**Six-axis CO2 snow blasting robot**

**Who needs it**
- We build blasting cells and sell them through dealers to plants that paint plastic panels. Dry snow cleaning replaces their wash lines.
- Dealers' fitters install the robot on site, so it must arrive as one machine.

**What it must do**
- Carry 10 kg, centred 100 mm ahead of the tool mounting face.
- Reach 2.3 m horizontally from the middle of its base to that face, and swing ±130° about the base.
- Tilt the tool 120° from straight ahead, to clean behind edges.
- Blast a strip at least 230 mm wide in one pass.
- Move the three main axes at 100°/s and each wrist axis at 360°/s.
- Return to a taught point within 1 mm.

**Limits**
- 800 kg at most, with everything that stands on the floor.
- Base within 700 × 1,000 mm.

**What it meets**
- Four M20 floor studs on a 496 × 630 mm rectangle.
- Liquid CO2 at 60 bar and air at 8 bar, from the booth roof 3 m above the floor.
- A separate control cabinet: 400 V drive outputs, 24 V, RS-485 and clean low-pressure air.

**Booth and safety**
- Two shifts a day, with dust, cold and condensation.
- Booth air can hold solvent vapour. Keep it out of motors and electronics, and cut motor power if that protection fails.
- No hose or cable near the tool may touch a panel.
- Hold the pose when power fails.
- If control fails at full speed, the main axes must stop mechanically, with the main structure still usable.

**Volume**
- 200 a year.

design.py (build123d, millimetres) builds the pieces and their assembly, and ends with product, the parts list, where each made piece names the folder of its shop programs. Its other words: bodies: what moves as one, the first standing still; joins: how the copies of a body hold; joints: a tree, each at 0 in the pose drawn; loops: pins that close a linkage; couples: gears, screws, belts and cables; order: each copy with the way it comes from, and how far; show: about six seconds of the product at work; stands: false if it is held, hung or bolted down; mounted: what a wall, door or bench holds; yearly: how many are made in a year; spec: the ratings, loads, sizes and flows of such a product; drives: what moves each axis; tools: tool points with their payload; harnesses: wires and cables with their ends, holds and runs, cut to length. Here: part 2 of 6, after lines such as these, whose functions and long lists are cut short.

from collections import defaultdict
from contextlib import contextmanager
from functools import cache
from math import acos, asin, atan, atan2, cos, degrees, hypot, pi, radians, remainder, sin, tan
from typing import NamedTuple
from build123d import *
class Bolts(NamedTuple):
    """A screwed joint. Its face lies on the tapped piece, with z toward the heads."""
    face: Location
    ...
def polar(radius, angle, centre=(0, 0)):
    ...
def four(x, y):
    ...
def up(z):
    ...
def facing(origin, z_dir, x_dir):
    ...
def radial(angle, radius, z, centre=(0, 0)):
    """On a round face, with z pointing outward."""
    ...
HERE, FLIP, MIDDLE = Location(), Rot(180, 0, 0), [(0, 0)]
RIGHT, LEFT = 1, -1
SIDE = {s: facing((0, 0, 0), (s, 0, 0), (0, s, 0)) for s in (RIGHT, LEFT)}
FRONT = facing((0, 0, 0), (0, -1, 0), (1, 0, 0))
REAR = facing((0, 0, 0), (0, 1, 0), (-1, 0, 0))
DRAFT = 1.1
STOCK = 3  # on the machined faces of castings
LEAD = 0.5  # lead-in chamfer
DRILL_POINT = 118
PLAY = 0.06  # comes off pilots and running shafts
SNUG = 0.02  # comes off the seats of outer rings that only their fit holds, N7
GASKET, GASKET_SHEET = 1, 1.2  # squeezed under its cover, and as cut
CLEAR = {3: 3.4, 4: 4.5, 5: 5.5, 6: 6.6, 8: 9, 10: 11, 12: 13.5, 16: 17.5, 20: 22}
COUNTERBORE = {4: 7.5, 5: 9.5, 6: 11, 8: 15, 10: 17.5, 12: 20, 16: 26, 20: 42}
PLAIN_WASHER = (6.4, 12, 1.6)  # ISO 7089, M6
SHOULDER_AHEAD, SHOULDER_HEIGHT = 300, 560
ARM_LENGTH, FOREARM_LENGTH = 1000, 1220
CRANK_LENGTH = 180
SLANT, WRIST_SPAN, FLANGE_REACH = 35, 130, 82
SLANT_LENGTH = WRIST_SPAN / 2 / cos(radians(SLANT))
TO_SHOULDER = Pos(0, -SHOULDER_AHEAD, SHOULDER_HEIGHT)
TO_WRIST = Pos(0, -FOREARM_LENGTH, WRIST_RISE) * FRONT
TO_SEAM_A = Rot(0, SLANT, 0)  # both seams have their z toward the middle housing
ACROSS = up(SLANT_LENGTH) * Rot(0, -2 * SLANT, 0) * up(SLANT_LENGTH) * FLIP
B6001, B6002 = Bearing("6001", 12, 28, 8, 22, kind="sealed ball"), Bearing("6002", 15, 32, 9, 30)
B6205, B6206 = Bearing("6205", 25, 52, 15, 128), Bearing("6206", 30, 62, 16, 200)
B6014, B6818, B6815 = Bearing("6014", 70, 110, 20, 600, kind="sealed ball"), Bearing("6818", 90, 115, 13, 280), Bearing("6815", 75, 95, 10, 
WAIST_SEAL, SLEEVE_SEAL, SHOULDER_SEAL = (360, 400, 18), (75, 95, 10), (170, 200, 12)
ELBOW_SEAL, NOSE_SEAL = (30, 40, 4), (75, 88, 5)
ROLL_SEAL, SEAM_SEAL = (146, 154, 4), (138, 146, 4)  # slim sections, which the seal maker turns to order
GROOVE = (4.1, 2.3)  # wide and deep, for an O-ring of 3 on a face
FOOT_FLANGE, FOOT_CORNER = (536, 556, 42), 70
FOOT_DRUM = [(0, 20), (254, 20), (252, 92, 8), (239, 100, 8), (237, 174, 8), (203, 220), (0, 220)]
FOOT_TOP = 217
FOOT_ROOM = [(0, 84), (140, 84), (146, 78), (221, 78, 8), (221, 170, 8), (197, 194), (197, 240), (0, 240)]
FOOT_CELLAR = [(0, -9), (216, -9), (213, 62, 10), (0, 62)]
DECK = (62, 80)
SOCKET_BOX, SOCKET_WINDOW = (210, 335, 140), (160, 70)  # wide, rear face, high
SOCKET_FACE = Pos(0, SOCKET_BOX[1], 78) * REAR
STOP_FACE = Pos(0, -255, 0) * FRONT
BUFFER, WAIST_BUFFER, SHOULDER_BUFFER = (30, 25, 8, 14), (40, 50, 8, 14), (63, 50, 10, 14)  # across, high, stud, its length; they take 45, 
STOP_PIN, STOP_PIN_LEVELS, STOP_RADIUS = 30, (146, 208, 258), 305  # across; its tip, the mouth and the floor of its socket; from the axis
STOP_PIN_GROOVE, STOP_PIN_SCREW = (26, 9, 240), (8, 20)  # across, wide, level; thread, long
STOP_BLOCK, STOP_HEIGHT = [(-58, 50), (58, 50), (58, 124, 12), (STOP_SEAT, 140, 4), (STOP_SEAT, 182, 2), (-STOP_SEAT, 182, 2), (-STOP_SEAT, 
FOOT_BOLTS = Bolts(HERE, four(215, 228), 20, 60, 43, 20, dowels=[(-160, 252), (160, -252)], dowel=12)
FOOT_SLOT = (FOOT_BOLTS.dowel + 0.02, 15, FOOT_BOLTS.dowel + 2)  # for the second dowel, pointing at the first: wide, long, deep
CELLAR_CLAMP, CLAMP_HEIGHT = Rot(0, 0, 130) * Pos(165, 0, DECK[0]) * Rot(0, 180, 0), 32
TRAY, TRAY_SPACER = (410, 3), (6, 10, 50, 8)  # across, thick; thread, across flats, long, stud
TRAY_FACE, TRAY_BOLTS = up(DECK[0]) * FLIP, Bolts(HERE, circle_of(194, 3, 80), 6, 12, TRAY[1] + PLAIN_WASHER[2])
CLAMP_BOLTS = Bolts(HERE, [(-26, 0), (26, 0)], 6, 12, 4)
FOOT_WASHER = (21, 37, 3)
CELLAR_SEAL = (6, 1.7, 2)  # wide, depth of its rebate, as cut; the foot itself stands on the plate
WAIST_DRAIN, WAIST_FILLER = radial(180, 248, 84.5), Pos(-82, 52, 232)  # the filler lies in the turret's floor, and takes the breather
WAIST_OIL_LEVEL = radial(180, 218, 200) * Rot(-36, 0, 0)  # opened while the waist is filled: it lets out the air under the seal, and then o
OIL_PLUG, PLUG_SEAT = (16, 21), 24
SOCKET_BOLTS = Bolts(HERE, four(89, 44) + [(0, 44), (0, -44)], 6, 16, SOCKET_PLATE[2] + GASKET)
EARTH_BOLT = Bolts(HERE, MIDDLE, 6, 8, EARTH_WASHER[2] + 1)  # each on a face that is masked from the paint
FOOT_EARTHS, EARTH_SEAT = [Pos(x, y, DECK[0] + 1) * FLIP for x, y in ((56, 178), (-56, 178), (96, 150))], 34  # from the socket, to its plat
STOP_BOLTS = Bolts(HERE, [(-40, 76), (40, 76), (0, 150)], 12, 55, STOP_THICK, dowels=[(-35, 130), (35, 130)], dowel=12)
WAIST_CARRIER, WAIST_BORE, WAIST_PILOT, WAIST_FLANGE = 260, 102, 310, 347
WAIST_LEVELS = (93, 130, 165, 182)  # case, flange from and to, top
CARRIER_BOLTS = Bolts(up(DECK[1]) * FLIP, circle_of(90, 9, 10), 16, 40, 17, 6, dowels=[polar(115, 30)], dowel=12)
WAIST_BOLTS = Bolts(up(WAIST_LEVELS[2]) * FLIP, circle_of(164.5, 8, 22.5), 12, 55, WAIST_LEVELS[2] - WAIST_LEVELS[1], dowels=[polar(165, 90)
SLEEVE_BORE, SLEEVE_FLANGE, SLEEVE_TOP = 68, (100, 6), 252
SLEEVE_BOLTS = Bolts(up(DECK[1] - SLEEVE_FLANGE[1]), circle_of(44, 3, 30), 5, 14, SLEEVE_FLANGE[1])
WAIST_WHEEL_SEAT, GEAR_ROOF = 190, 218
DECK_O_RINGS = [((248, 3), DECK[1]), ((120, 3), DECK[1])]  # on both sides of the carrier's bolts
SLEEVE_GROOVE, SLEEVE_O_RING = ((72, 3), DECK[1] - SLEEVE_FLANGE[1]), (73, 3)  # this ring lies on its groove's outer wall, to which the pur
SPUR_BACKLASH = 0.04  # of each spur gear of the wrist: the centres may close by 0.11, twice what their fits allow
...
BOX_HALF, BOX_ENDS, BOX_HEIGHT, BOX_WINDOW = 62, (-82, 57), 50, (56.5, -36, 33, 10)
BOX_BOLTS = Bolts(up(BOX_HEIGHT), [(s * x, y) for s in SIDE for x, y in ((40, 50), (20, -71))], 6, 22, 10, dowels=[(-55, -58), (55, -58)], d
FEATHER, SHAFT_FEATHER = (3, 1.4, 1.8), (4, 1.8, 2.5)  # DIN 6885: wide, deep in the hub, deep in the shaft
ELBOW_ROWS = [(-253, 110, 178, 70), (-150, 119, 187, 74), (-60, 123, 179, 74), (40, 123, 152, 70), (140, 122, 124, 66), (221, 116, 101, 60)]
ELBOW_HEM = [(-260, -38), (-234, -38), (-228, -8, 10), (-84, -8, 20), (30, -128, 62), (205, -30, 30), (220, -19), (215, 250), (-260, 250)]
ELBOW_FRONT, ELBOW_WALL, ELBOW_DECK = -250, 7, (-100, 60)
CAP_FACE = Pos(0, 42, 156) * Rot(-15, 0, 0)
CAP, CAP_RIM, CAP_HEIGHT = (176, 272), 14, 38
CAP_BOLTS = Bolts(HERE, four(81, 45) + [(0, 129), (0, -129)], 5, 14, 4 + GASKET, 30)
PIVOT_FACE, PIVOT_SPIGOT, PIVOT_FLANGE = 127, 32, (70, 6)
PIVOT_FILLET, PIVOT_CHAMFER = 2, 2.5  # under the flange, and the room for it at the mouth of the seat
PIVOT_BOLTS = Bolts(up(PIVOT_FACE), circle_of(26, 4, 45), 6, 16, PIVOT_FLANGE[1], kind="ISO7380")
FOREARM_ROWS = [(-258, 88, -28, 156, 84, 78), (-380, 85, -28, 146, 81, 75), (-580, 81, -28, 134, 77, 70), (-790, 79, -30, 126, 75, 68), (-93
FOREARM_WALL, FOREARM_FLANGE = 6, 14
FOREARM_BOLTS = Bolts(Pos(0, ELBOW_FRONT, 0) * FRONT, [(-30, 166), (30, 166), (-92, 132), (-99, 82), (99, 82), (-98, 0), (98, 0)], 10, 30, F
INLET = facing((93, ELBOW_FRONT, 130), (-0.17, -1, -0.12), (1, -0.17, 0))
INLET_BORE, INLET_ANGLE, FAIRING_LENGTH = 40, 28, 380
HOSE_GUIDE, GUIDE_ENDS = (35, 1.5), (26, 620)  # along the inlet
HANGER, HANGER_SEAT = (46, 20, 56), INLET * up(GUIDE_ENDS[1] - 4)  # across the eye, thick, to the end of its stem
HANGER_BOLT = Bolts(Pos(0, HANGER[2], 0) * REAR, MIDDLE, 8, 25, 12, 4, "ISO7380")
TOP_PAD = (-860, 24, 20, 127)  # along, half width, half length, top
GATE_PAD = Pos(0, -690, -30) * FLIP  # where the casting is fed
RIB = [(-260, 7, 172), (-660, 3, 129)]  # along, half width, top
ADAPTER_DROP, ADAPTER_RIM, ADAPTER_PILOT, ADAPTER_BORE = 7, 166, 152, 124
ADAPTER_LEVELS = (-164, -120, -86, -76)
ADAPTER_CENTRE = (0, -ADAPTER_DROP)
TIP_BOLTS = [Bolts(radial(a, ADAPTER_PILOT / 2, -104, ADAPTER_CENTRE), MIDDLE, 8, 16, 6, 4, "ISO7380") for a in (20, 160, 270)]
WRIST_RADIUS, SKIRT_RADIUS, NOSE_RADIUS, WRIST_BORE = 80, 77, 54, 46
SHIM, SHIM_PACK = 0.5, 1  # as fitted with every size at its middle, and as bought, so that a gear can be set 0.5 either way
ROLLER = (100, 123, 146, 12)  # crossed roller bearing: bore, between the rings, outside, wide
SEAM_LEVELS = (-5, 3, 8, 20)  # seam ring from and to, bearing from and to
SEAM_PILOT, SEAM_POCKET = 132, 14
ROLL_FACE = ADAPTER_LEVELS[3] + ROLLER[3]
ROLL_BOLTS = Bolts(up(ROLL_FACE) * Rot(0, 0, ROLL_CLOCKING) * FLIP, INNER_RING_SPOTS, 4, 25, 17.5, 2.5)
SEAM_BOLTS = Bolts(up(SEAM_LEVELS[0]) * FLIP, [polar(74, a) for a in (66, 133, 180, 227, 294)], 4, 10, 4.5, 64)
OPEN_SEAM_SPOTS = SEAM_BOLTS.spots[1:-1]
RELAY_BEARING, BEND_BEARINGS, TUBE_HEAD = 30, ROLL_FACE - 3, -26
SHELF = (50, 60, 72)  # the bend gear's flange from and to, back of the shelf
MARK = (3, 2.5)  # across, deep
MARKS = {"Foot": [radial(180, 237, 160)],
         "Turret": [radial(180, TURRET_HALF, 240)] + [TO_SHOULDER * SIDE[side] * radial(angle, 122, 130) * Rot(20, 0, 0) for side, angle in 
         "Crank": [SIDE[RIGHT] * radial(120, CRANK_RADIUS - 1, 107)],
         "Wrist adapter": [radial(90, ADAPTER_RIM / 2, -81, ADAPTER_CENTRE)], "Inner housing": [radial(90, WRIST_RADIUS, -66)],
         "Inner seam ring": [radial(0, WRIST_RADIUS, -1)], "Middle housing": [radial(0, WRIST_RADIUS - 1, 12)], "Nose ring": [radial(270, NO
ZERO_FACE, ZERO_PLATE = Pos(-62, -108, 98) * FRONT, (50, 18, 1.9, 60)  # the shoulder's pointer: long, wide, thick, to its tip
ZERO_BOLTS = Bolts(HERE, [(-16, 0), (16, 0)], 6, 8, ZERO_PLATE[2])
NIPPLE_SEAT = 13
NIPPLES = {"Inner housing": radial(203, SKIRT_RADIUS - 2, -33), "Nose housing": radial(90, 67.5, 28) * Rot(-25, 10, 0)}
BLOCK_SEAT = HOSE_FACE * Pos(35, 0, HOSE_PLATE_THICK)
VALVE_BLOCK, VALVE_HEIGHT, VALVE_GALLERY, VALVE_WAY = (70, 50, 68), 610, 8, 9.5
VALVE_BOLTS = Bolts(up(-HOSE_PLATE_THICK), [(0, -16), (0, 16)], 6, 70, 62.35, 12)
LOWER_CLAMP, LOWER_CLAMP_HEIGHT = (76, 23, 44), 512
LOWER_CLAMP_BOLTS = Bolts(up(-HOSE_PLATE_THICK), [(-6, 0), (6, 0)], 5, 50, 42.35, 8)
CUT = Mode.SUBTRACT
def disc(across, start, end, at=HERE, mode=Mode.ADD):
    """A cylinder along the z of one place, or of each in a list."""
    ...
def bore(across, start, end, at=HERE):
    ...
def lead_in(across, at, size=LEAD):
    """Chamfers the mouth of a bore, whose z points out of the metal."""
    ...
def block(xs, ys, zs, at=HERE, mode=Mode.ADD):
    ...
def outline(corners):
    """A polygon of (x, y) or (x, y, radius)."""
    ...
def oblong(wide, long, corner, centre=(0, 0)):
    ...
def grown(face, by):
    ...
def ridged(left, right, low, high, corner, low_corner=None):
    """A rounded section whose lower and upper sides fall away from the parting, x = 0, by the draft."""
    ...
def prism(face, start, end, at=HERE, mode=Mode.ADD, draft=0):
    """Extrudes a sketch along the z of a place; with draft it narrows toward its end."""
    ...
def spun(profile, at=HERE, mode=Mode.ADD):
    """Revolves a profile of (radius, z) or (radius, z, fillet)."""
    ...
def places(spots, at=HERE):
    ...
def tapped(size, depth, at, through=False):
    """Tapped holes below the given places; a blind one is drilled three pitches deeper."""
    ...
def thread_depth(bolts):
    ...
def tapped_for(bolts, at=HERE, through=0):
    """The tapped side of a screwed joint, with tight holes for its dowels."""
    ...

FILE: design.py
def drilled_for(bolts, at=HERE, blind_dowels=False):
    """The side that bears the heads, with sliding holes for the dowels."""
    seats = places(bolts.spots, at * bolts.face)
    bore(CLEAR[bolts.size], -1, bolts.grip + 1, seats)
    if bolts.sunk:
        bore(COUNTERBORE[bolts.size], bolts.grip, bolts.grip + bolts.sunk + 1, seats)
    if bolts.dowel:
        seats = places(bolts.dowels, at * bolts.face)
        bore(bolts.dowel + 0.02, -1, bolts.dowel + 0.5 if blind_dowels else bolts.grip + bolts.sunk + 1, seats)
        if blind_dowels:
            bore(bolts.dowel - 0.2, 0, bolts.dowel + 2, seats)


def dowel_seats(bolts):
    """The places of a joint's dowels; the x of the last points away from what centres the piece: the first dowel, or a pilot."""
    x0, y0 = bolts.dowels[0] if bolts.dowels[1:] else (0, 0)
    return [bolts.face * Pos(x, y) * Rot(0, 0, degrees(atan2(y - y0, x - x0))) for x, y in bolts.dowels]


def tooth_half(module, teeth, radius, backlash):
    """Half the angle, in degrees, of a 20 degree involute tooth at a radius."""
    def involute(angle):
        return tan(angle) - angle

    pressure = radians(20)
    return degrees((pi / 2 - backlash / module) / teeth + involute(pressure) - involute(acos(min(1, module * teeth / 2 * cos(pressure) / radius))))


def spur_teeth(module, teeth, start, end, backlash=SPUR_BACKLASH):
    """Cuts the gaps into a blank; a tooth lies on +x."""
    pitch = module * teeth / 2
    root, beyond = pitch - 1.25 * module, pitch + 1.1 * module
    foot = max(root, pitch * cos(radians(20)))
    flank = [polar(r, tooth_half(module, teeth, r, backlash) - 180 / teeth) for r in (foot + (beyond - foot) * t for t in (0, 0.12, 0.35, 0.65, 1))]
    bottom = polar(root, tooth_half(module, teeth, root, backlash) - 180 / teeth)
    with BuildSketch(mode=Mode.PRIVATE) as gap:
        with BuildLine():
            Spline(*flank)
            Polyline(flank[-1], (beyond + 1, flank[-1][1]), (beyond + 1, 0))
            if foot > root:
                Line(bottom, flank[0])
            mirror(about=Plane.XZ)
            ThreePointArc(bottom, (root, 0), (bottom[0], -bottom[1]))
        make_face()
    cutter = Solid.extrude(up(start) * gap.face(), (0, 0, end - start))
    with PolarLocations(0, teeth, 180 / teeth):
        add(cutter, mode=CUT)


def bevel_gap(module, teeth, cone, backlash):
    """One flank of a stub-toothed bevel gear's gap, which lies on +x: root, middle and beyond the tip. The apex is the origin."""
    distance, virtual = module * teeth / 2 / sin(radians(cone)), teeth / cos(radians(cone))
    along, out = Vector(sin(radians(cone)), 0, -cos(radians(cone))), Vector(cos(radians(cone)), 0, sin(radians(cone)))
    pitch = module * virtual / 2
    flank = [polar(pitch + h, 180 / virtual - tooth_half(module, virtual, pitch + h, backlash)) for h in (-1.05 * module, 0, module)]
    return [along * distance + out * (x - pitch) + Vector(0, y, 0) for x, y in flank]


def bevel_teeth(module, teeth, cone, at=HERE, toe=0.6, backlash=BEVEL_BACKLASH):
    """Turns the face cone on a blank that lies below the apex and cuts the gaps. A tooth lies a quarter pitch past +x, so that two such gears mesh."""
    distance = module * teeth / 2 / sin(radians(cone))
    rim = polar(1.25 * distance, cone + degrees(atan(0.8 * module / distance)) - 90)
    spun([(0, 0), rim, (rim[0], 0)], at, CUT)
    flank, ends = bevel_gap(module, teeth, cone, backlash), []
    for size in (toe, 1.25):
        near, far = [p * size for p in flank], [Vector(p.X, -p.Y, p.Z) * size for p in flank]
        ends.append(Wire([Edge.make_three_point_arc(*near), Edge.make_line(near[2], far[2]), Edge.make_three_point_arc(*far[::-1]), Edge.make_line(far[0], near[0])]))
    with Locations(at), PolarLocations(0, teeth, -90 / teeth):
        add(Solid.make_loft(ends, ruled=True), mode=CUT)


def keyway(shaft, start, end, key=KEY):
    block((0, shaft / 2 + key[1]), (-key[0] / 2, key[0] / 2), (start, end), mode=CUT)


def key_outline(long, key):
    with BuildSketch() as sketch:
        SlotOverall(long, key[0], rotation=90)
    return sketch.face()


def key_seat(shaft, middle, key=FEATHER):
    return radial(0, shaft / 2 - key[2], middle)


def key_slot(shaft, middle, long, key=FEATHER):
    """The seat of a feather key, on +x."""
    prism(key_outline(long, key), 0, key[0], key_seat(shaft, middle, key), CUT)


def buffer_seat(at, buffer=BUFFER):
    tapped(buffer[2], buffer[3] + 2, at)


def zero_marks(name):
    bore(MARK[0], -MARK[1], 2, MARKS[name])


def ring_groove(ring, at):
    """For an O-ring in the face that lies at a place."""
    wide, deep = GROOVE
    spun([(sum(ring) / 2 + x, z - deep / 2) for x, z in four(wide / 2, deep / 2)], at, CUT)


def motor_seat(at):
    """The recess for a main motor's spigot, whose end presses on an O-ring."""
    bore(MOTOR_PILOT, 0, MOTOR_SPIGOT + 0.5, at)
    bore(MOTOR_O_RING[0] + 2 * MOTOR_O_RING[1], 0, MOTOR_SPIGOT + GROOVE[1], at)


def output_seat(at):
    """Where a side reducer's carrier bears: its O-ring, and sliding seats for its dowel and for the inner bearing of its input shaft, H7."""
    ring_groove(OUTPUT_GROOVE, at * up(OUTPUT_FACE))
    bore(B6002.outside, OUTPUT_FACE - B6002.width, OUTPUT_FACE, at)
    bore(B6002.outside - 6, OUTPUT_FACE - B6002.width - 1, OUTPUT_FACE, at)
    lead_in(B6002.outside, at * up(OUTPUT_FACE))
    bore(OUTPUT_DOWEL + 0.02, -0.5, OUTPUT_DOWEL + 0.5, at * OUTPUT_DOWEL_SEAT)
    bore(OUTPUT_DOWEL - 0.2, 0, OUTPUT_DOWEL + 2, at * OUTPUT_DOWEL_SEAT)


def faced_port(size, seat, depth, at):
    """A tapped hole through a cast wall, spot-faced for a plug or a nipple."""
    bore(seat, 0, 18, at)
    tapped(size, depth, at, through=True)


def small_plug_port(depth, at):
    port(SMALL_PLUG[0], depth + 8, at * up(8), SMALL_PLUG[1] + 11, PLUG_PITCH)


def handed(spots, side):
    return [(side * spot[0], *spot[1:]) for spot in spots]


# ---- Castings. A "skin" is the outside as poured, with its stock; a "room" is what the cores leave hollow.
@cache
def foot_skin():
    wide, long, high = FOOT_FLANGE
    with BuildPart() as skin:
        prism(oblong(wide, long, FOOT_CORNER), -STOCK, high, draft=2)
        fillet(skin.edges().group_by(Axis.Z)[-1], 9)
        spun(FOOT_DRUM)
        prism(oblong(SOCKET_BOX[0] + 6, 150, 12, (0, SOCKET_BOX[1] - 70)), -STOCK, SOCKET_BOX[2], draft=DRAFT)
        prism(oblong(132, 60, 6, (0, STOP_FACE.position.Y + 25)), 30, STOP_BLOCK[4][1], draft=DRAFT)
    return skin.part


@cache
def foot_room():
    with BuildPart() as room:
        spun(FOOT_ROOM)
        spun(FOOT_CELLAR)
        disc(SLEEVE_BORE - 2 * STOCK, 0, FOOT_TOP)
        prism(oblong(SOCKET_WINDOW[0], 140, 12, (0, 230)), -9, DECK[0], draft=2)
        prism(oblong(SOCKET_WINDOW[0] + 20, 68, 12, (0, SOCKET_BOX[1] - 46)), -9, SOCKET_BOX[2] - 16, draft=2)
        prism(oblong(*SOCKET_WINDOW, 12), -24, 12, SOCKET_FACE)
    return room.part


def cellar_outline(by):
    with BuildSketch() as sketch:
        Circle(FOOT_CELLAR[1][0])
        add(oblong(SOCKET_WINDOW[0] + 20, 200, 12, (0, SOCKET_BOX[1] - 112)))
        fillet([v for v in sketch.vertices() if abs(hypot(v.X, v.Y) - FOOT_CELLAR[1][0]) < 0.01 and v.Y > 1], 20)
    return grown(sketch.face(), by)


def foot_slot():
    wide, long, _ = FOOT_SLOT
    with BuildSketch() as sketch:
        with Locations(dowel_seats(FOOT_BOLTS)[1]):
            SlotOverall(long, wide)
    return sketch.face()


def make_foot():
    with BuildPart() as foot:
        add(foot_skin())
        add(foot_room(), mode=CUT)
        block((-400, 400), (-400, SOCKET_BOX[1]), (0, FOOT_TOP), mode=Mode.INTERSECT)
        block((-80, 80), (STOP_BLOCK[0][1] - 2, FOOT_TOP), (0, 10), STOP_FACE, CUT)
        bore(WAIST_SEAL[1], FOOT_TOP - WAIST_SEAL[2], FOOT_TOP)
        lead_in(WAIST_SEAL[1], up(FOOT_TOP))
        bore(WAIST_CARRIER, DECK[1], DECK[1] + 10)
        bore(SLEEVE_FLANGE[0], DECK[1] - SLEEVE_FLANGE[1], DECK[1])
        bore(SLEEVE_BORE, DECK[0] - 1, DECK[1])
        drilled_for(FOOT_BOLTS._replace(grip=FOOT_BOLTS.grip - FOOT_WASHER[2], dowels=FOOT_BOLTS.dowels[:1]), blind_dowels=True)
        prism(foot_slot(), 0, FOOT_SLOT[2], mode=CUT)
        drilled_for(CARRIER_BOLTS)
        tapped_for(SLEEVE_BOLTS, through=13)
        tapped_for(SOCKET_BOLTS, SOCKET_FACE)
        tapped_for(STOP_BOLTS, STOP_FACE)
        tapped_for(CLAMP_BOLTS, CELLAR_CLAMP)
        tapped(TRAY_SPACER[0], thread_depth(CLAMP_BOLTS), places(TRAY_BOLTS.spots, TRAY_FACE))
        prism(cellar_outline(CELLAR_SEAL[0]), 0, CELLAR_SEAL[1], mode=CUT)
        for ring, level in (*DECK_O_RINGS, SLEEVE_GROOVE):
            ring_groove(ring, up(level))
        small_plug_port(34, WAIST_DRAIN)
        small_plug_port(26, WAIST_OIL_LEVEL)
        for seat in FOOT_EARTHS:
            bore(EARTH_SEAT, 0, 3, seat)
            tapped_for(EARTH_BOLT, seat)
        zero_marks("Foot")
    return foot.part


@cache
def turret_skin():
    under, _, roof, seat = TURRET_LEVELS
    half, axis = TURRET_HALF + STOCK, (-SHOULDER_AHEAD, SHOULDER_HEIGHT)
    with BuildSketch() as cheek:
        with Locations(axis):
            Circle(RING_RADIUS)
        add(outline([polar(RING_RADIUS - 1, 215, axis), (3 - TURRET_DEPTH, under + 5), (-120, under + 5), (-95, roof - 8), polar(RING_RADIUS - 1, 10, axis)]))
    with BuildPart() as skin:
        for side in SIDE:
            prism(outline(handed([(-TURRET_DEPTH, under, 6), (TURRET_DEPTH, under, 6), (TURRET_DEPTH, roof, 6), (-TURRET_DEPTH, roof)], side)), 0, half, SIDE[side], draft=DRAFT)
        prism(outline([(-half, -300), (half, -300), (half, TURRET_DEPTH - 4, TURRET_CORNER), (0, TURRET_DEPTH + 1), (-half, TURRET_DEPTH - 4, TURRET_CORNER)]), 0, seat, mode=Mode.INTERSECT)
        bore(2 * SADDLE, -half, half, TO_SHOULDER * SIDE[RIGHT])
        for side in SIDE:
            prism(cheek.face(), side * CHEEK_INSIDE, side * half, SIDE[RIGHT], draft=DRAFT)
            spun(CHEEK_BOSS, TO_SHOULDER * SIDE[side])
        prism(ridged(-LID_SIZE[0] / 2, LID_SIZE[0] / 2, -LID_SIZE[1] / 2, LID_SIZE[1] / 2, LID_CORNER), -20, STOCK, LID_FACE)
        disc(WAIST_SEAL[0] + 2 * STOCK, WAIST_LEVELS[2] - STOCK, under + 6)
        (wide, near, far, top, high), low = FINGER, STOP_PIN_LEVELS[1]
        for side in SIDE:
            prism(outline(handed([(near, under + 4), (near + 40, low, 8), (far, low, 4), (far, top, 10), (near, high)], side)), 0, wide / 2, SIDE[side], draft=2)
        horn = [tuple((seat * Pos(0, reach)).position)[1:] for seat, reach in ((REAR_STOP, 25), (REAR_STOP, -46), (FORWARD_STOP, 32), (FORWARD_STOP, -44))]
        prism(outline(horn + [(horn[0][0], roof - SHOULDER_HEIGHT - 4)]), *STOP_HORN, TO_SHOULDER * SIDE[RIGHT])
        prism(oblong(82, 50, 20, (16, 0)), -16, 0, SADDLE_GLAND)
        disc(34, -16, 0, list(EYE_SEATS.values()))
        spun([(0, 0), (23, 0, 3), (26, -48), (0, -48)], TEST_PORT)
    return skin.part


@cache
def turret_room():
    _, floor, _, seat = TURRET_LEVELS
    half, depth = TURRET_HALF - TURRET_WALL, TURRET_DEPTH - TURRET_WALL - 3
    shift, *window = MOTOR_WINDOW
    opening = oblong(LID_SIZE[0] - 2 * LID_RIM, LID_SIZE[1] - 2 * LID_RIM, LID_CORNER - LID_RIM)
    boss, rib, high = BRIDGE_LUG
    with BuildPart() as room:
        prism(outline([(-half, -depth, 8), (half, -depth, 8), (half, depth, TURRET_CORNER - 12), (-half, depth, TURRET_CORNER - 12)]), floor, TURRET_CEILING)
        bore(2 * (SADDLE + TURRET_WALL), -half, half, TO_SHOULDER * SIDE[RIGHT])
        prism(opening, -40, 12, LID_FACE)
        prism(grown(opening, RIM_RELIEF[0]), TURRET_CEILING - seat, 0, LID_FACE, draft=RIM_RELIEF[1])
        bore(boss, -high, STOCK, places(BRIDGE_BOLTS.spots, BRIDGE_BOLTS.face))
        for side in SIDE:
            prism(oblong(*window, (side * (SIDE_MOTOR[0] + shift), SIDE_MOTOR[1])), half - 10, TURRET_HALF + 12, TO_SHOULDER * SIDE[side])
            block((side * BRIDGE_BOLTS.spots[1][0], side * TURRET_HALF), (-rib / 2, rib / 2), (-high, STOCK), BRIDGE_BOLTS.face, CUT)
            disc(SHOULDER_SEAL[1] - 16, OUTPUT_FACE - 6, TURRET_HALF + 12, TO_SHOULDER * SIDE[side])
            disc(REDUCER_FLANGE - 2, REDUCER_LEVELS[1] + STOCK, TURRET_HALF + 12, TO_SHOULDER * SIDE[side])
        prism(oblong(*HOOD_WINDOW[2:], HOOD_WINDOW[:2]), half - 10, TURRET_HALF + 12, TO_SHOULDER * SIDE[RIGHT])
        bore(B6818.outside + 21, floor, SLEEVE_TOP - 4)
        prism(oblong(MOTOR_FRAME + 6, MOTOR_FRAME + 6, 10), -STOCK, 8, WAIST_MOTOR, CUT)
        disc(WAIST_PILOT - 2 * STOCK, WAIST_LEVELS[2] - 12, WAIST_LEVELS[3] - 2)
        disc(WHEEL_SPAN + 21, WAIST_LEVELS[2], GEAR_ROOF)
        disc(SLEEVE_SEAL[0] + 6, WAIST_LEVELS[2], SLEEVE_TOP)
        disc(70, -10, 60, WAIST_MOTOR)
    return room.part


def make_turret():
    with BuildPart() as turret:
        add(turret_skin())
        add(turret_room(), mode=CUT)
        for side in SIDE:
            cheek = TO_SHOULDER * SIDE[side]
            block((-700, 700), (-500, 300), (TURRET_HALF, TURRET_HALF + 9), cheek, CUT)
            bore(REDUCER_FLANGE + 4, REDUCER_LEVELS[1], TURRET_HALF, cheek)
            bore(REDUCER_PILOT, REDUCER_LEVELS[0] - 1, TURRET_HALF, cheek)
            bore(SHOULDER_SEAL[1], REDUCER_LEVELS[0] - 1 - SHOULDER_SEAL[2], TURRET_HALF, cheek)
            lead_in(REDUCER_PILOT, cheek * up(REDUCER_LEVELS[1]))
            tapped_for(REDUCER_BOLTS, cheek)
            drilled_for(CASE_BOLTS, cheek)
        block((-TURRET_HALF, TURRET_HALF), (-LID_SIZE[1] / 2 - 2, LID_SIZE[1]), (0, 9), LID_FACE, CUT)
        tapped_for(LID_BOLTS, LID_FACE)
        block((-BRIDGE[0] / 2 - 1, BRIDGE[0] / 2 + 1), (-30, 30), (BRIDGE_HEIGHT, BRIDGE_HEIGHT + 9), mode=CUT)
        tapped_for(BRIDGE_BOLTS)
        prism(oblong(MOTOR_FRAME + 10, MOTOR_FRAME + 10, 4), -9, 0, WAIST_MOTOR, CUT)
        motor_seat(WAIST_MOTOR)
        tapped_for(MOTOR_BOLTS, WAIST_MOTOR)
        spun([(0, 150), (200, 150), (200, FOOT_TOP + 1), (WAIST_SEAL[0] / 2, FOOT_TOP + 1), (WAIST_SEAL[0] / 2, WAIST_LEVELS[2] + 1), (WAIST_SEAL[0] / 2 - 1, WAIST_LEVELS[2]), (0, WAIST_LEVELS[2])], mode=CUT)
        bore(WAIST_PILOT, WAIST_LEVELS[2], WAIST_LEVELS[3] + 1)
        bore(B6818.outside - SNUG, GEAR_ROOF - 1, GEAR_ROOF + B6818.width)
        bore(SLEEVE_SEAL[1], GEAR_ROOF, GEAR_ROOF + B6818.width + SLEEVE_SEAL[2] + 2)
        tapped_for(WAIST_BOLTS)
        tapped_for(HOOD_PLATE_BOLTS, TO_SHOULDER * SIDE[RIGHT], through=TURRET_WALL + 1)
        tapped(32, 26, SADDLE_GLAND, through=True)
        tapped(RETURN_FITTING[0], 26, SADDLE_GLAND * RETURN_ASIDE, through=True)
        tapped(16, 31, list(EYE_SEATS.values()))
        buffer_seat(STOP_SEATS, SHOULDER_BUFFER)
        _, mouth, floor = STOP_PIN_LEVELS
        spun([(0, mouth - 1), (STOP_PIN / 2, mouth - 1), (STOP_PIN / 2, floor), (0, floor + STOP_PIN / 2 / tan(radians(DRILL_POINT / 2)))], Pos(0, STOP_RADIUS), CUT)
        tapped(STOP_PIN_SCREW[0], FINGER[2] - STOP_RADIUS, radial(90, FINGER[2], STOP_PIN_GROOVE[2]), through=True)
        faced_port(OIL_PLUG[0], PLUG_SEAT, 15, WAIST_FILLER)
        port(TEST_PLUG[0], 62, TEST_PORT, 13)
        for seat in LEAK_PORTS:
            small_plug_port(62, seat)
        zero_marks("Turret")
    return turret.part


@cache
def case_outline():
    with BuildSketch() as sketch:
        Circle(DRUM_RADIUS)
        add(outline(LOBE))
        fillet([v for v in sketch.vertices() if abs(hypot(v.X, v.Y) - DRUM_RADIUS) < 0.01 and v.Y < -1], 16)
    return sketch.face()


def lobe_bevel(inward=0):
    a, b, c = map(Vector, LOBE_BEVEL)
    return Plane(a, z_dir=(b - a).cross(c - a)).offset(inward)


def for_side(side):
    """Makes the left piece of a pair out of the right one."""
    if side == LEFT:
        mirror(about=Plane.YZ, mode=Mode.REPLACE)


def cover_bolts(side):
    return Bolts(up(CASE_LEVELS[3]), handed(COVER_SPOTS, side), 6, 25, 13 + GASKET, 9, dowels=handed(COVER_DOWELS, side), dowel=6)


@cache
def case_skin(side):
    _, ring, cone, rim, _ = CASE_LEVELS
    start, end = TURRET_HALF - STOCK, rim + STOCK
    with BuildPart() as skin:
        prism(grown(case_outline(), (rim - start) * tan(radians(DRAFT))), start, end, draft=DRAFT)
        split(bisect_by=lobe_bevel())
        spun([(0, start), (RING_RADIUS, start), (RING_RADIUS - 1, ring + 6, 10), (DRUM_RADIUS + 12, cone, 14), (DRUM_RADIUS - 4, cone + 16), (0, cone + 16)])
        prism(outline([(-DRUM_RADIUS + 4, cone - 14), (-DRUM_RADIUS - 26, cone - 14), (-DRUM_RADIUS - 14, cone + 14, 10), (-DRUM_RADIUS + 4, rim - 12)]), -5, 5, Pos(0, 10, 0) * FRONT)
        for_side(side)
    return skin.part


@cache
def case_room(side):
    floor, _, _, rim, _ = CASE_LEVELS
    with BuildPart() as room:
        prism(grown(case_outline(), -CASE_WALL), floor, rim + 12)
        split(bisect_by=lobe_bevel(12))
        bore(B6206.bore + 9, floor - 1, GEAR_PLANE + STOCK, Pos(*IDLER))
        disc(REDUCER_PILOT - 2 * STOCK, TURRET_HALF - 12, floor + 1)
        disc(70, TURRET_HALF - 12, floor + 1, Pos(*SIDE_MOTOR))
        for_side(side)
    return room.part


def case_vent(side):
    ahead, radius, level = CASE_VENT
    return radial(270 - side * ahead, radius, level)

def gear_case(side):
    motor, idler = places(handed([SIDE_MOTOR, IDLER], side))
    with BuildPart() as case:
        add(case_skin(side))
        add(case_room(side), mode=CUT)
        block((-300, 300), (-400, 200), (TURRET_HALF, CASE_LEVELS[3]), mode=Mode.INTERSECT)
        bore(REDUCER_PILOT, TURRET_HALF, CASE_LEVELS[0] + 1)
        lead_in(REDUCER_PILOT, up(TURRET_HALF) * FLIP)
        motor_seat(motor * up(TURRET_HALF))
        lead_in(MOTOR_PILOT, motor * up(TURRET_HALF) * FLIP)
        tapped_for(MOTOR_BOLTS, motor * up(TURRET_HALF), through=17)
        bore(B6206.bore + 14, GEAR_PLANE, GEAR_PLANE + 9, idler)
        bore(B6206.bore, IDLER_SEAT, GEAR_PLANE, idler)
        tapped_for(IDLER_BOLT, idler, through=13)
        tapped_for(CASE_BOLTS)
        tapped_for(cover_bolts(side))
        small_plug_port(66, case_vent(side))
    return case.part


def make_right_gear_case():
    return gear_case(RIGHT)


def make_left_gear_case():
    return gear_case(LEFT)


@cache
def gear_cover_skin(side):
    seat, top = CASE_LEVELS[3] + GASKET, CASE_LEVELS[4]
    with BuildPart() as skin:
        prism(case_outline(), seat - STOCK, top, draft=2)
        fillet(skin.edges().group_by(Axis.Z)[-1], 7)
        for_side(side)
    return skin.part


@cache
def gear_cover_room(side):
    seat, top = CASE_LEVELS[3] + GASKET, CASE_LEVELS[4]
    with BuildPart() as room:
        prism(grown(case_outline(), -CASE_WALL - 1), seat - STOCK - 1, top - 11, draft=8)
        spun([(0, seat - STOCK), (36, seat - STOCK), (39, top - 8), (0, top - 8)], mode=CUT)
        for_side(side)
    return room.part


def gear_cover(side):
    seat, top = CASE_LEVELS[3] + GASKET, CASE_LEVELS[4]
    with BuildPart() as cover:
        add(gear_cover_skin(side))
        add(gear_cover_room(side), mode=CUT)
        split(bisect_by=Plane.XY.offset(seat))
        bore(B6205.outside, seat, seat + B6205.width + INPUT_FLOAT)
        bore(B6205.outside - 8, seat, seat + B6205.width + INPUT_FLOAT + 1)
        lead_in(B6205.outside, up(seat) * FLIP)
        drilled_for(cover_bolts(side), blind_dowels=True)
        tapped(16, 12, places(handed(OIL_PLUGS, side), up(top)), through=True)
    return cover.part


def make_right_gear_cover():
    return gear_cover(RIGHT)


def make_left_gear_cover():
    return gear_cover(LEFT)


@cache
def lid_skin():
    rim = oblong(*LID_SIZE, LID_CORNER)
    with BuildPart() as skin:
        prism(grown(rim, 5 - LID_RIM), 5, LID_HEIGHT, draft=25)
        fillet(skin.edges().group_by(Axis.Z)[-1], 16)
        prism(rim, GASKET - STOCK, LID_BOLTS.grip + 2, draft=2)
    return skin.part


@cache
def lid_room():
    with BuildPart() as room:
        prism(grown(oblong(*LID_SIZE, LID_CORNER), 2 - LID_RIM), -STOCK, LID_HEIGHT - 6, draft=25)
        fillet(room.edges().group_by(Axis.Z)[-1], 10)
    return room.part


def make_turret_lid():
    with BuildPart() as lid:
        add(lid_skin())
        add(lid_room(), mode=CUT)
        split(bisect_by=Plane.XY.offset(GASKET))
        drilled_for(LID_BOLTS)
    return lid.part


def hood_outline(by):
    return grown(outline([(*corner, HOOD_CORNER) for corner in HOOD_OUTLINE]), by)


def hood_screw_seats():
    return places(HOOD_BOLTS.spots, HOOD_BOLTS.face * up(HOOD_BOLTS.grip))


@cache
def hood_skin():
    with BuildPart() as skin:
        loft([up(z) * hood_outline(-inset) for z, inset in HOOD_ROWS], ruled=True)
        prism(hood_outline(HOOD_RIM), HOOD_SEAT + GASKET - STOCK, HOOD_SEAT + HOOD_BOLTS.grip - HOOD_PAD[1], draft=2)
        for seat in hood_screw_seats():
            prism(round_section(HOOD_PAD[0] / 2, HERE), -1, HOOD_PAD[2], seat, draft=5)
    return skin.part


@cache
def hood_room():
    rows = [(HOOD_SEAT - STOCK, HOOD_WALL)] + [polar(HOOD_WALL, 90 + slope, row) for row, slope in zip(HOOD_ROWS[1:], (15, 45, 75))]
    with BuildPart() as room:
        loft([up(z) * hood_outline(-inset) for z, inset in rows], ruled=True)
    return room.part


def make_hood():
    with BuildPart() as hood:
        add(hood_skin())
        add(hood_room(), mode=CUT)
        split(bisect_by=Plane.XY.offset(HOOD_SEAT + GASKET))
        bore(HOOD_PAD[0] + 1, 0, HOOD_PAD[2], hood_screw_seats())
        drilled_for(HOOD_BOLTS)
    return hood.part


def drive_seat(axis):
    """The face of a wrist motor in the arm, with z along its shaft and y toward the front."""
    side, behind, height, belt = WRIST_DRIVES[axis]
    return facing((side * (belt - BRACKET_SETBACK), behind, height), (side, 0, 0), (0, 0, side))


def bracket_bolts(axis):
    return Bolts(facing((0, WRIST_DRIVES[axis][1] - MOTOR_PAD, 0), (0, 1, 0), (-1, 0, 0)), BRACKET_SPOTS, 6, 20, BRACKET_THICK + PLAIN_WASHER[2])


@cache
def arm_skin():
    left, _, inner, right = HUB_SIDES
    hub, fork = SIDE[RIGHT], up(ARM_LENGTH) * SIDE[RIGHT]
    with BuildPart() as skin:
        loft([up(z) * ridged(*row) for z, *row in ARM_ROWS], ruled=True)
        spun([(0, left), (HUB_RADIUS - 2.5, left, 8), (HUB_RADIUS, 0), (HUB_RADIUS - 1, right, 8), (41, right), (40, right + 6), (B6014.bore / 2 + STOCK, right + 6),
              (B6014.bore / 2 + 2, right + B6014.width + 2 * STOCK), (0, right + B6014.width + 2 * STOCK)], hub)
        spun([(0, -FORK_OUTSIDE), (56, -FORK_OUTSIDE, 6), (59, 0), (56, FORK_OUTSIDE, 6), (0, FORK_OUTSIDE)], fork)
        block((-FORK_GAP, FORK_GAP), (-90, 90), (FORK_FLOOR, 1100), mode=CUT)
        prism(outline([(-82, -98), (-32, -HUB_LUG_REACH, 10), (0, -HUB_LUG_REACH, 4), (0, -98)]), HUB_SIDES[1], left + 3, Rot(HUB_LUG, 0, 0) * hub, draft=2)
        behind, along = NECK_LUG[0] - SHOULDER_STOP * tan(radians(DRAFT)), NECK_LUG[1]
        prism(outline([(0, 100), (behind, 100), (behind, along + 36, 4), (behind - 30, along + 36, 14)]), 0, left + 3, hub, draft=DRAFT)
        for corners, side in ((FOLD_LUG, OUTPUT_FACE), (FOLD_RIB, FOLD_RIB_SIDE)):
            prism(outline(corners), inner, side, FOLD_FACE * FLIP * hub * up(-CRANK_BUFFER.position.X), draft=DRAFT)
        prism(oblong(*OPEN_LUG, (0, OPEN_LUG[1] / 2)), right, OPEN_SIDE, OPEN_FACE * hub * up(-OPEN_BUFFER.position.X), draft=DRAFT)
        spun([(0, 0), (22, 0), (30, -9), (0, -9)], ARM_BUFFER)
    return skin.part


@cache
def arm_room():
    _, left, right, _ = HUB_SIDES
    with BuildPart() as room:
        loft([up(z) * ridged(*row) for z, *row in BELLY_ROWS], ruled=True)
        disc(BELT_ROOM[0], -BELT_ROOM[2] - 1, BELT_ROOM[2] + 1, up(ARM_LENGTH) * SIDE[RIGHT])
        block((-BELT_ROOM[1], BELT_ROOM[1]), (-90, 90), (FORK_FLOOR - 10, 1100), mode=CUT)
        for side in SIDE:
            bore(BELT_ROOM[0] + 12, BELT_ROOM[2], FORK_OUTSIDE, up(ARM_LENGTH) * SIDE[side])
            disc(CUP - 2 * STOCK, BELT_ROOM[2] - 2, FORK_OUTSIDE + 3, up(ARM_LENGTH) * SIDE[side])
            prism(oblong(*HATCH_WINDOW), -14, 12, HATCH_FACE[side])
        for aside, height, long in MOTOR_PADS:
            prism(oblong(62, long, 10, (-aside, height)), MOTOR_PAD - STOCK, 90, REAR, CUT)
        bore(26, -26, 0, ARM_BUFFER)
        prism(oblong(*COVER_WINDOW), -24, 12, COVER_FACE)
        loft([up(z) * ridged(*row) for z, *row in NECK_ROWS], ruled=True)
        disc(2 * HUB_RADIUS - 26, left, right, SIDE[RIGHT])
        spun([(0, 0), (24, 0), (22, 58, 6), (0, 58)], SIDE[RIGHT])
        prism(outline([(0, 0)] + [polar(HUB_RADIUS + 25, HUB_SLOT[0] - 90 + k * (HUB_SLOT[1] - HUB_SLOT[0]) / 4) for k in range(5)]), left, right, SIDE[RIGHT])
    return room.part


def zero_seat():
    long, wide, _, tip = ZERO_PLATE
    return oblong(long / 2 + tip + 8, wide + 8, 6, (long / 4 - tip / 2, 0))


def make_vertical_arm():
    shoulder, end = HUB_SIDES[3] + 3, HUB_SIDES[3] + 3 + B6014.width
    with BuildPart() as arm:
        add(arm_skin())
        add(arm_room(), mode=CUT)
        block((-160, 160), (-260, 260), (0, 20), COVER_FACE, CUT)
        tapped_for(COVER_BOLTS, COVER_FACE)
        for aside, height, long in MOTOR_PADS:
            prism(oblong(66, long + 4, 10, (-aside, height)), MOTOR_PAD - 9, MOTOR_PAD, REAR, CUT)
        for axis in WRIST_DRIVES:
            tapped_for(bracket_bolts(axis), drive_seat(axis), through=18)
        for side in SIDE:
            block((-200, 200), (200, 700), (BELLY_HALF, BELLY_HALF + 9), SIDE[side], CUT)
            tapped(HATCH_BOLTS.size, 11, places(HATCH_BOLTS.spots, HATCH_FACE[side]))
            pivot = up(ARM_LENGTH) * SIDE[side]
            bore(CUP_FLANGE + 3, CUP_LEVELS[1], FORK_OUTSIDE + 1, pivot)
            bore(CUP, BELT_ROOM[1] - 0.5, FORK_OUTSIDE, pivot)
            lead_in(CUP, pivot * up(CUP_LEVELS[1]))
            bore(ELBOW_SEAL[1], FORK_GAP - 1, BELT_ROOM[1], pivot)
            tapped_for(CUP_BOLTS, pivot, through=11)
        tapped_for(VALVE_BOLTS, BLOCK_SEAT * Pos(0, VALVE_HEIGHT), through=9)
        tapped_for(LOWER_CLAMP_BOLTS, BLOCK_SEAT * Pos(0, LOWER_CLAMP_HEIGHT), through=9)
        bore(SHOULDER_SEAL[0], OUTPUT_FACE, OUTPUT_FACE + 9, SIDE[LEFT])
        tapped_for(OUTPUT_BOLTS, SIDE[LEFT], through=31)
        spun([(0, end), (B6014.bore / 2 - LEAD, end), (B6014.bore / 2, end - LEAD), (B6014.bore / 2, shoulder), (50, shoulder), (50, end + 9), (0, end + 9)], SIDE[RIGHT], CUT)
        tapped(32, 20, ARM_GLAND, through=True)
        tapped(RETURN_FITTING[0], 20, ARM_GLAND * RETURN_ASIDE, through=True)
        buffer_seat(ARM_BUFFER)
        output_seat(SIDE[LEFT])
        tapped(6, 18, [ARM_EARTH, DIFFUSER_SEAT], through=True)
        prism(zero_seat(), 0, 9, ZERO_FACE, CUT)
        tapped_for(ZERO_BOLTS, ZERO_FACE, through=10)
    return arm.part


def clevis_bore():
    """Mills the gap of a clevis and the washer's pad, and reams both cheeks tight for the pin."""
    across, pad = PIN_PAD
    bore(2 * CLEVIS_EYE, -CLEVIS_GAP / 2, CLEVIS_GAP / 2 + CLEVIS_PLAY, CLEVIS)
    bore(across + 4, pad - STOCK, pad, CLEVIS)
    bore(LINK_PIN - SNUG, pad, 0, CLEVIS)
    bore(PIN_STEP - SNUG, 0, CLEVIS_HALF, CLEVIS)
    bore(PIN_WELL, CLEVIS_HALF, CLEVIS_HALF + 20, CLEVIS)


def pin_pad(mode):
    across, pad = PIN_PAD
    spun([(0, pad - STOCK), (across / 2 - 1, pad - STOCK), (across / 2, 1 - CLEVIS_HALF), (0, 1 - CLEVIS_HALF)], CLEVIS, mode)


@cache
def crank_skin():
    (near, far), top, under = CRANK_SIDES, OPEN_BUFFER.position.Z, CRANK_BUFFER.position.Z - STOCK
    lever = outline([(0, -58), (CRANK_LENGTH + CLEVIS_EYE, -25, 24), (CRANK_LENGTH + CLEVIS_EYE, 25, 24), *LEVER_NOTCH, (0, 58)])
    with BuildPart() as skin:
        spun([(0, near - STOCK), (CRANK_RADIUS - 1, near - STOCK, 6), (CRANK_RADIUS, ROD_X), (CRANK_RADIUS - 1, far + STOCK, 6), (0, far + STOCK)], SIDE[RIGHT])
        spun([(0, near - 4), (B6014.outside / 2 - STOCK, near - 4), (B6014.outside / 2 - 5, near + 18, 4), (0, near + 18)], SIDE[RIGHT], CUT)
        prism(lever, ROD_X, ROD_X - CLEVIS_HALF, SIDE[RIGHT], draft=2)
        prism(lever, ROD_X, ROD_X + CLEVIS_HALF + 1, SIDE[RIGHT], draft=2)
        pin_pad(Mode.ADD)
        prism(outline([(-OPEN_REACH, under), (-70, under), (-70, 34), (18 - FOLD_REACH, top, 60), (-OPEN_REACH, top)]), ROD_X, OUTPUT_FACE, SIDE[RIGHT], draft=DRAFT)
        prism(oblong(OPEN_LUG[0], top + STOCK - under, 3, (-OPEN_REACH, (top + STOCK + under) / 2)), ROD_X, OPEN_SIDE, SIDE[RIGHT], draft=DRAFT)
    return skin.part


@cache
def crank_room():
    with BuildPart() as room:
        prism(oblong(130, 150, 8, (CRANK_RADIUS + 69 - CRANK_LENGTH, 0)), -CLEVIS_GAP / 2 - STOCK, CLEVIS_GAP / 2 + STOCK, CLEVIS)
        for way in (1, -1):
            bore(38, way * (CLEVIS_GAP / 2 - 2), way * CLEVIS_HALF, CLEVIS)
    return room.part


def make_crank():
    near, far = CRANK_SIDES
    with BuildPart() as crank:
        add(crank_skin())
        add(crank_room(), mode=CUT)
        block((near, OPEN_SIDE + 1), (-300, 300), (-200, 200), mode=Mode.INTERSECT)
        bore(2 * CRANK_RADIUS + 4, far, far + STOCK + 1, SIDE[RIGHT])
        bore(B6014.outside - SNUG, near, near + 1 + B6014.width, SIDE[RIGHT])
        bore(B6014.outside - 12, near, near + 3 + B6014.width, SIDE[RIGHT])
        lead_in(B6014.outside - SNUG, SIDE[RIGHT] * up(near) * FLIP)
        bore(SHOULDER_SEAL[0], OUTPUT_FACE, far, SIDE[RIGHT])
        lead_in(SHOULDER_SEAL[0], SIDE[RIGHT] * up(far))
        tapped_for(OUTPUT_BOLTS, SIDE[RIGHT])
        clevis_bore()
        bore(WAIST_BUFFER[0] + 10, 0, 9, CRANK_BUFFER)
        buffer_seat(CRANK_BUFFER, WAIST_BUFFER)
        block((-30, 30), (-30, 30), (0, 9), OPEN_BUFFER, CUT)
        buffer_seat(OPEN_BUFFER, ELBOW_BUFFER)
        angle, flat, half = ROD_RELIEF
        block((ROD_X - half, ROD_X + half), (flat, CRANK_LENGTH), (-90, 70), Rot(angle, 0, 0), CUT)
        output_seat(SIDE[RIGHT])
        zero_marks("Crank")
    return crank.part


def arch(along, half, top, corner, wall=0):
    """A section of the elbow housing, open downward."""
    lean, low = tan(radians(DRAFT)), -130 - wall
    corners = [(half - wall - low * lean, low), (half - wall - top * lean, top - wall, corner - wall)]
    return Pos(0, along, 0) * FRONT * outline(corners + handed(corners, LEFT)[::-1])


def cap_outline(by=0):
    return oblong(CAP[0] + 2 * by, CAP[1] + 2 * by, CAP[0] / 2 + by - 2)


@cache
def elbow_skin():
    with BuildPart() as skin:
        loft([arch(*row) for row in ELBOW_ROWS])
        loft([CAP_FACE * up(z) * cap_outline(by) for z, by in ((-48, 15), (STOCK, -1))], ruled=True)
        prism(outline(ELBOW_HEM), -150, 150, SIDE[RIGHT], Mode.INTERSECT)
        for side in SIDE:
            spun([(0, 118), (50, 118), (39, PIVOT_FACE + STOCK), (0, PIVOT_FACE + STOCK)], SIDE[side])
    return skin.part


@cache
def elbow_room():
    with BuildPart() as room:
        loft([arch(*row, ELBOW_WALL) for row in ELBOW_ROWS])
        block((-150, 150), (ELBOW_FRONT + 18, ELBOW_ROWS[-1][0] - ELBOW_WALL - 3), (-150, 250), mode=Mode.INTERSECT)
        prism(cap_outline(-CAP_RIM), -44, 12, CAP_FACE)
        block((-150, 150), (ELBOW_DECK[0], 250), (BOX_HEIGHT + 3, ELBOW_DECK[1]), mode=CUT)
        prism(oblong(2 * BOX_HALF, BOX_ENDS[1] - BOX_ENDS[0], 6, (0, sum(BOX_ENDS) / 2)), BOX_HEIGHT - STOCK, ELBOW_DECK[1], mode=CUT)
        for side in SIDE:
            disc(128, FORK_GAP - 3, FORK_OUTSIDE + 3, SIDE[side])
        lug = outline([(-CLEVIS_EYE, -CLEVIS_EYE, 24), (45, -CLEVIS_EYE), (45, 55), (-45, 55)])
        for near, far in ((-CLEVIS_GAP / 2, -CLEVIS_HALF), (CLEVIS_GAP / 2, 50)):
            way = 1 if far > 0 else -1
            prism(lug, near + way * STOCK, far, CLEVIS, CUT)
            bore(38, near - way * 2, far, CLEVIS)
        pin_pad(CUT)
        block((0, 60), (-60, 10), (-CLEVIS_GAP / 2 - STOCK, CLEVIS_GAP / 2 + STOCK), CLEVIS)
        prism(oblong(2 * SHAFT_PITCH + 42, 120, 14, (0, -42)), -30, 12, FOREARM_BOLTS.face)
        block((-FORK_OUTSIDE - 2, FORK_OUTSIDE + 2), (-40, 40), (BOX_HEIGHT - 5, ELBOW_DECK[1] + 5))
        notch = INLET * Rot(0, 0, INLET_ANGLE)  # for the hose sleeve, on its way to the forearm
        prism(oblong(50, INLET_BORE + 2, INLET_BORE / 2, (4, 0)), -40, 12, notch)
        prism(oblong(INLET_BORE + 3, 186, 12, (0, -117)), -50, 25, notch * SIDE[RIGHT])
    return room.part


def make_elbow_housing():
    with BuildPart() as elbow:
        add(elbow_skin())
        add(elbow_room(), mode=CUT)
        block((-150, 150), (-150, 250), (0, 9), FOREARM_BOLTS.face, CUT)
        tapped_for(FOREARM_BOLTS._replace(length=34))
        prism(cap_outline(4), 0, 9, CAP_FACE, CUT)
        tapped_for(CAP_BOLTS, CAP_FACE)
        block((-BOX_HALF - 1, BOX_HALF + 1), (BOX_ENDS[0] - 1, BOX_ENDS[1] + 1), (BOX_HEIGHT - 9, BOX_HEIGHT), mode=CUT)
        drilled_for(BOX_BOLTS)
        for side in SIDE:
            bore(110, PIVOT_FACE, PIVOT_FACE + 9, SIDE[side])
            bore(PIVOT_SPIGOT, FORK_OUTSIDE, PIVOT_FACE, SIDE[side])
            lead_in(PIVOT_SPIGOT, SIDE[side] * up(PIVOT_FACE), PIVOT_CHAMFER)
            tapped_for(PIVOT_BOLTS, SIDE[side], through=13)
        clevis_bore()
    return elbow.part


def cap_dome(wall, start):
    rows = [(start, 0, 0), (8, 3, 1), (20 - wall, 13, 7), (31 - wall, 32, 20), (CAP_HEIGHT - wall, 62, 32)]  # high, drawn in, shifted back
    return [Pos(0, back, z) * cap_outline(-inset - (CAP_RIM - inset / 6 if wall else 0)) for z, inset, back in rows]


@cache
def cap_skin():
    with BuildPart() as skin:
        loft(cap_dome(0, GASKET - STOCK))
    return skin.part


@cache
def cap_room():
    with BuildPart() as room:
        loft(cap_dome(6, -STOCK), ruled=True)
    return room.part


def make_elbow_cap():
    with BuildPart() as cap:
        add(cap_skin())
        add(cap_room(), mode=CUT)
        split(bisect_by=Plane.XY.offset(GASKET))
        drilled_for(CAP_BOLTS._replace(sunk=0))
        bore(16, CAP_BOLTS.grip, CAP_HEIGHT, places(CAP_BOLTS.spots))
    return cap.part


def forearm_tube(wall=0):
    return [Pos(0, y, 0) * FRONT * ridged(wall - half, half - wall, low + wall, high - wall, upper - wall, lower - wall) for y, half, low, high, upper, lower in FOREARM_ROWS]


@cache
def forearm_skin():
    _, half, top, corner = ELBOW_ROWS[0]
    radius, fairing = INLET_BORE / 2 + FOREARM_WALL, []
    for reach in (-STOCK, FAIRING_LENGTH):
        x, _, z = (INLET * up(reach)).position
        fairing.append(Pos(0, ELBOW_FRONT - reach, 0) * FRONT * outline([(0, z - 63), (x - 25, z - 47), (x + radius, z - 17, radius - 2), (x + radius, z + radius, radius - 1), (0, z + radius + 3)]))
    with BuildPart() as skin:
        loft(forearm_tube())
        loft(fairing, ruled=True)
        spun([(0, STOCK), (14, STOCK), (24, -6), (0, -6)], GATE_PAD)
        along, wide, long, high = TOP_PAD
        prism(ridged(-wide, wide, along - long, along + long, 8), high - 12, high)
        prism(ridged(-half, half, ELBOW_HEM[0][1], top, corner, 24), -STOCK, FOREARM_FLANGE, FOREARM_BOLTS.face)
        loft([Pos(0, y, top) * FRONT * outline([(-half - 16, -24), (half + 16, -24), (half, 0, 5), (-half, 0, 5)]) for y, half, top in RIB], ruled=True)
    return skin.part


@cache
def forearm_room():
    tip = TO_WRIST * Pos(*ADAPTER_CENTRE)
    _, half, low, high, upper, lower = FOREARM_ROWS[0]
    with BuildPart() as room:
        loft(forearm_tube(FOREARM_WALL))
        bore(200, ADAPTER_LEVELS[1], 0, tip)
        disc(ADAPTER_PILOT - 2 * STOCK, ADAPTER_LEVELS[1] - 1, ADAPTER_LEVELS[2] + 12, tip)
        prism(ridged(9 - half, half - 9, low + 9, high - 9, upper - 9, lower - 26), -12, FOREARM_FLANGE - 2, FOREARM_BOLTS.face)
        spun([(0, 0), (14, 0), (19, 14), (0, 14)], HANGER_SEAT * HANGER_BOLT.face, CUT)
        disc(INLET_BORE, -16, GUIDE_ENDS[0] + 16, INLET)
        prism(oblong(80, INLET_BORE + 1, INLET_BORE / 2, (INLET_BORE / 2 - 39.5, 0)), GUIDE_ENDS[0] + 14, FAIRING_LENGTH, INLET * Rot(0, 0, INLET_ANGLE))
    return room.part


def make_forearm():
    tip = TO_WRIST * Pos(*ADAPTER_CENTRE)
    with BuildPart() as forearm:
        add(forearm_skin())
        add(forearm_room(), mode=CUT)
        block((-200, 200), (ELBOW_FRONT, -FOREARM_LENGTH - ADAPTER_LEVELS[2]), (-100, 250), mode=Mode.INTERSECT)
        bore(ADAPTER_PILOT, ADAPTER_LEVELS[1] - 1, 0, tip)
        lead_in(ADAPTER_PILOT, tip * up(ADAPTER_LEVELS[2]))
        bore(60, 0, 9, GATE_PAD)
        drilled_for(FOREARM_BOLTS)
        drilled_for(HANGER_BOLT, HANGER_SEAT)
        for bolts in TIP_BOLTS:
            drilled_for(bolts, TO_WRIST)
    return forearm.part


def round_section(radius, at):
    return at * Face(Wire.make_circle(radius))


def seam_seat(seam, pockets):
    """The slanted face on which a seam ring is screwed."""
    bore(2 * WRIST_RADIUS + 20, SEAM_LEVELS[0], 20, seam)
    bore(SEAM_PILOT, SEAM_LEVELS[0] - 2.5, 0, seam)
    lead_in(SEAM_PILOT, seam * up(SEAM_LEVELS[0]))
    drilled_for(SEAM_BOLTS, seam)
    bore(SEAM_POCKET, SEAM_BOLTS.grip, SEAM_BOLTS.sunk, places(pockets, seam * SEAM_BOLTS.face))


@cache
def inner_housing_skin():
    with BuildPart() as skin:
        loft([round_section(SKIRT_RADIUS, up(ROLL_FACE)), round_section(SKIRT_RADIUS + 0.5, Pos(-3, 0, -34) * Rot(0, SLANT / 2, 0)), round_section(WRIST_RADIUS - 1, TO_SEAM_A * up(SEAM_LEVELS[0] - 2))])
        disc(2 * WRIST_RADIUS, ADAPTER_LEVELS[3] - 2, ROLL_FACE + 3)
        disc(2 * WRIST_RADIUS - 2, SEAM_LEVELS[0] - 2, SEAM_LEVELS[0] + STOCK, TO_SEAM_A)
    return skin.part


@cache
def inner_housing_room():
    with BuildPart() as room:
        disc(B6815.outside - 8, ADAPTER_LEVELS[3] - 12, 0)
        with BuildPart() as hollow:
            spun([(0, 10), (62, 10), (62, -12), (40, -62, 10), (0, -62)], TO_SEAM_A)
            disc(2 * SKIRT_RADIUS - 22, ROLL_FACE + 24, 90, mode=Mode.INTERSECT)
    return room.part


def make_inner_housing():
    seat = BEND_BEARINGS + SHIM  # the bearings stand proud of the pilot's end, and the roll wheel's shim bears on them alone
    with BuildPart() as housing:
        add(inner_housing_skin())
        add(inner_housing_room(), mode=CUT)
        spun([(0, seat), ((ROLLER[0] - PLAY) / 2, seat), ((ROLLER[0] - PLAY) / 2, ROLL_FACE), (60, ROLL_FACE), (60, ROLL_FACE + 1), (ROLLER[2] / 2 + 0.5, ROLL_FACE + 1),
              (ROLLER[2] / 2 + 0.5, ADAPTER_LEVELS[3] + 1), (90, ADAPTER_LEVELS[3] + 1), (90, -99), (0, -99)], mode=CUT)
        bore(ROLL_SEAL[1], ADAPTER_LEVELS[3], ADAPTER_LEVELS[3] + 1.5 + ROLL_SEAL[2])
        lead_in(ROLL_SEAL[1], up(ADAPTER_LEVELS[3] + 1) * FLIP)
        bore(B6815.outside, seat, BEND_BEARINGS + 2 * B6815.width)
        tapped_for(ROLL_BOLTS)
        seam_seat(TO_SEAM_A, OPEN_SEAM_SPOTS)
        faced_port(6, NIPPLE_SEAT, 22, NIPPLES["Inner housing"])
        zero_marks("Inner housing")
    return housing.part


KNUCKLE_AXIS = Axis((-(SLANT_LENGTH - SEAM_LEVELS[3]) / tan(radians(SLANT)), 0, SEAM_LEVELS[3]), (0, -1, 0))

def knuckle_bend(radius, start):
    """A round bend from one seam of the middle housing to the other."""
    revolve(round_section(radius, up(SEAM_LEVELS[3])), KNUCKLE_AXIS, 2 * SLANT)
    disc(2 * radius, start, SEAM_LEVELS[3], [HERE, ACROSS])


@cache
def middle_housing_skin():
    with BuildPart() as skin:
        knuckle_bend(WRIST_RADIUS - 1, SEAM_LEVELS[1] - 2)
    return skin.part


@cache
def middle_housing_room():
    with BuildPart() as room:
        knuckle_bend(ROLLER[1] / 2 - STOCK, -9)
        disc(ROLLER[2] - 2 * STOCK, -9, SEAM_LEVELS[3] - STOCK, [HERE, ACROSS])
        with BuildPart(mode=CUT):
            block((4, 90), (-90, 90), (SHELF[1] - STOCK, SHELF[2]))
            bore(76, 0, 90)
    return room.part
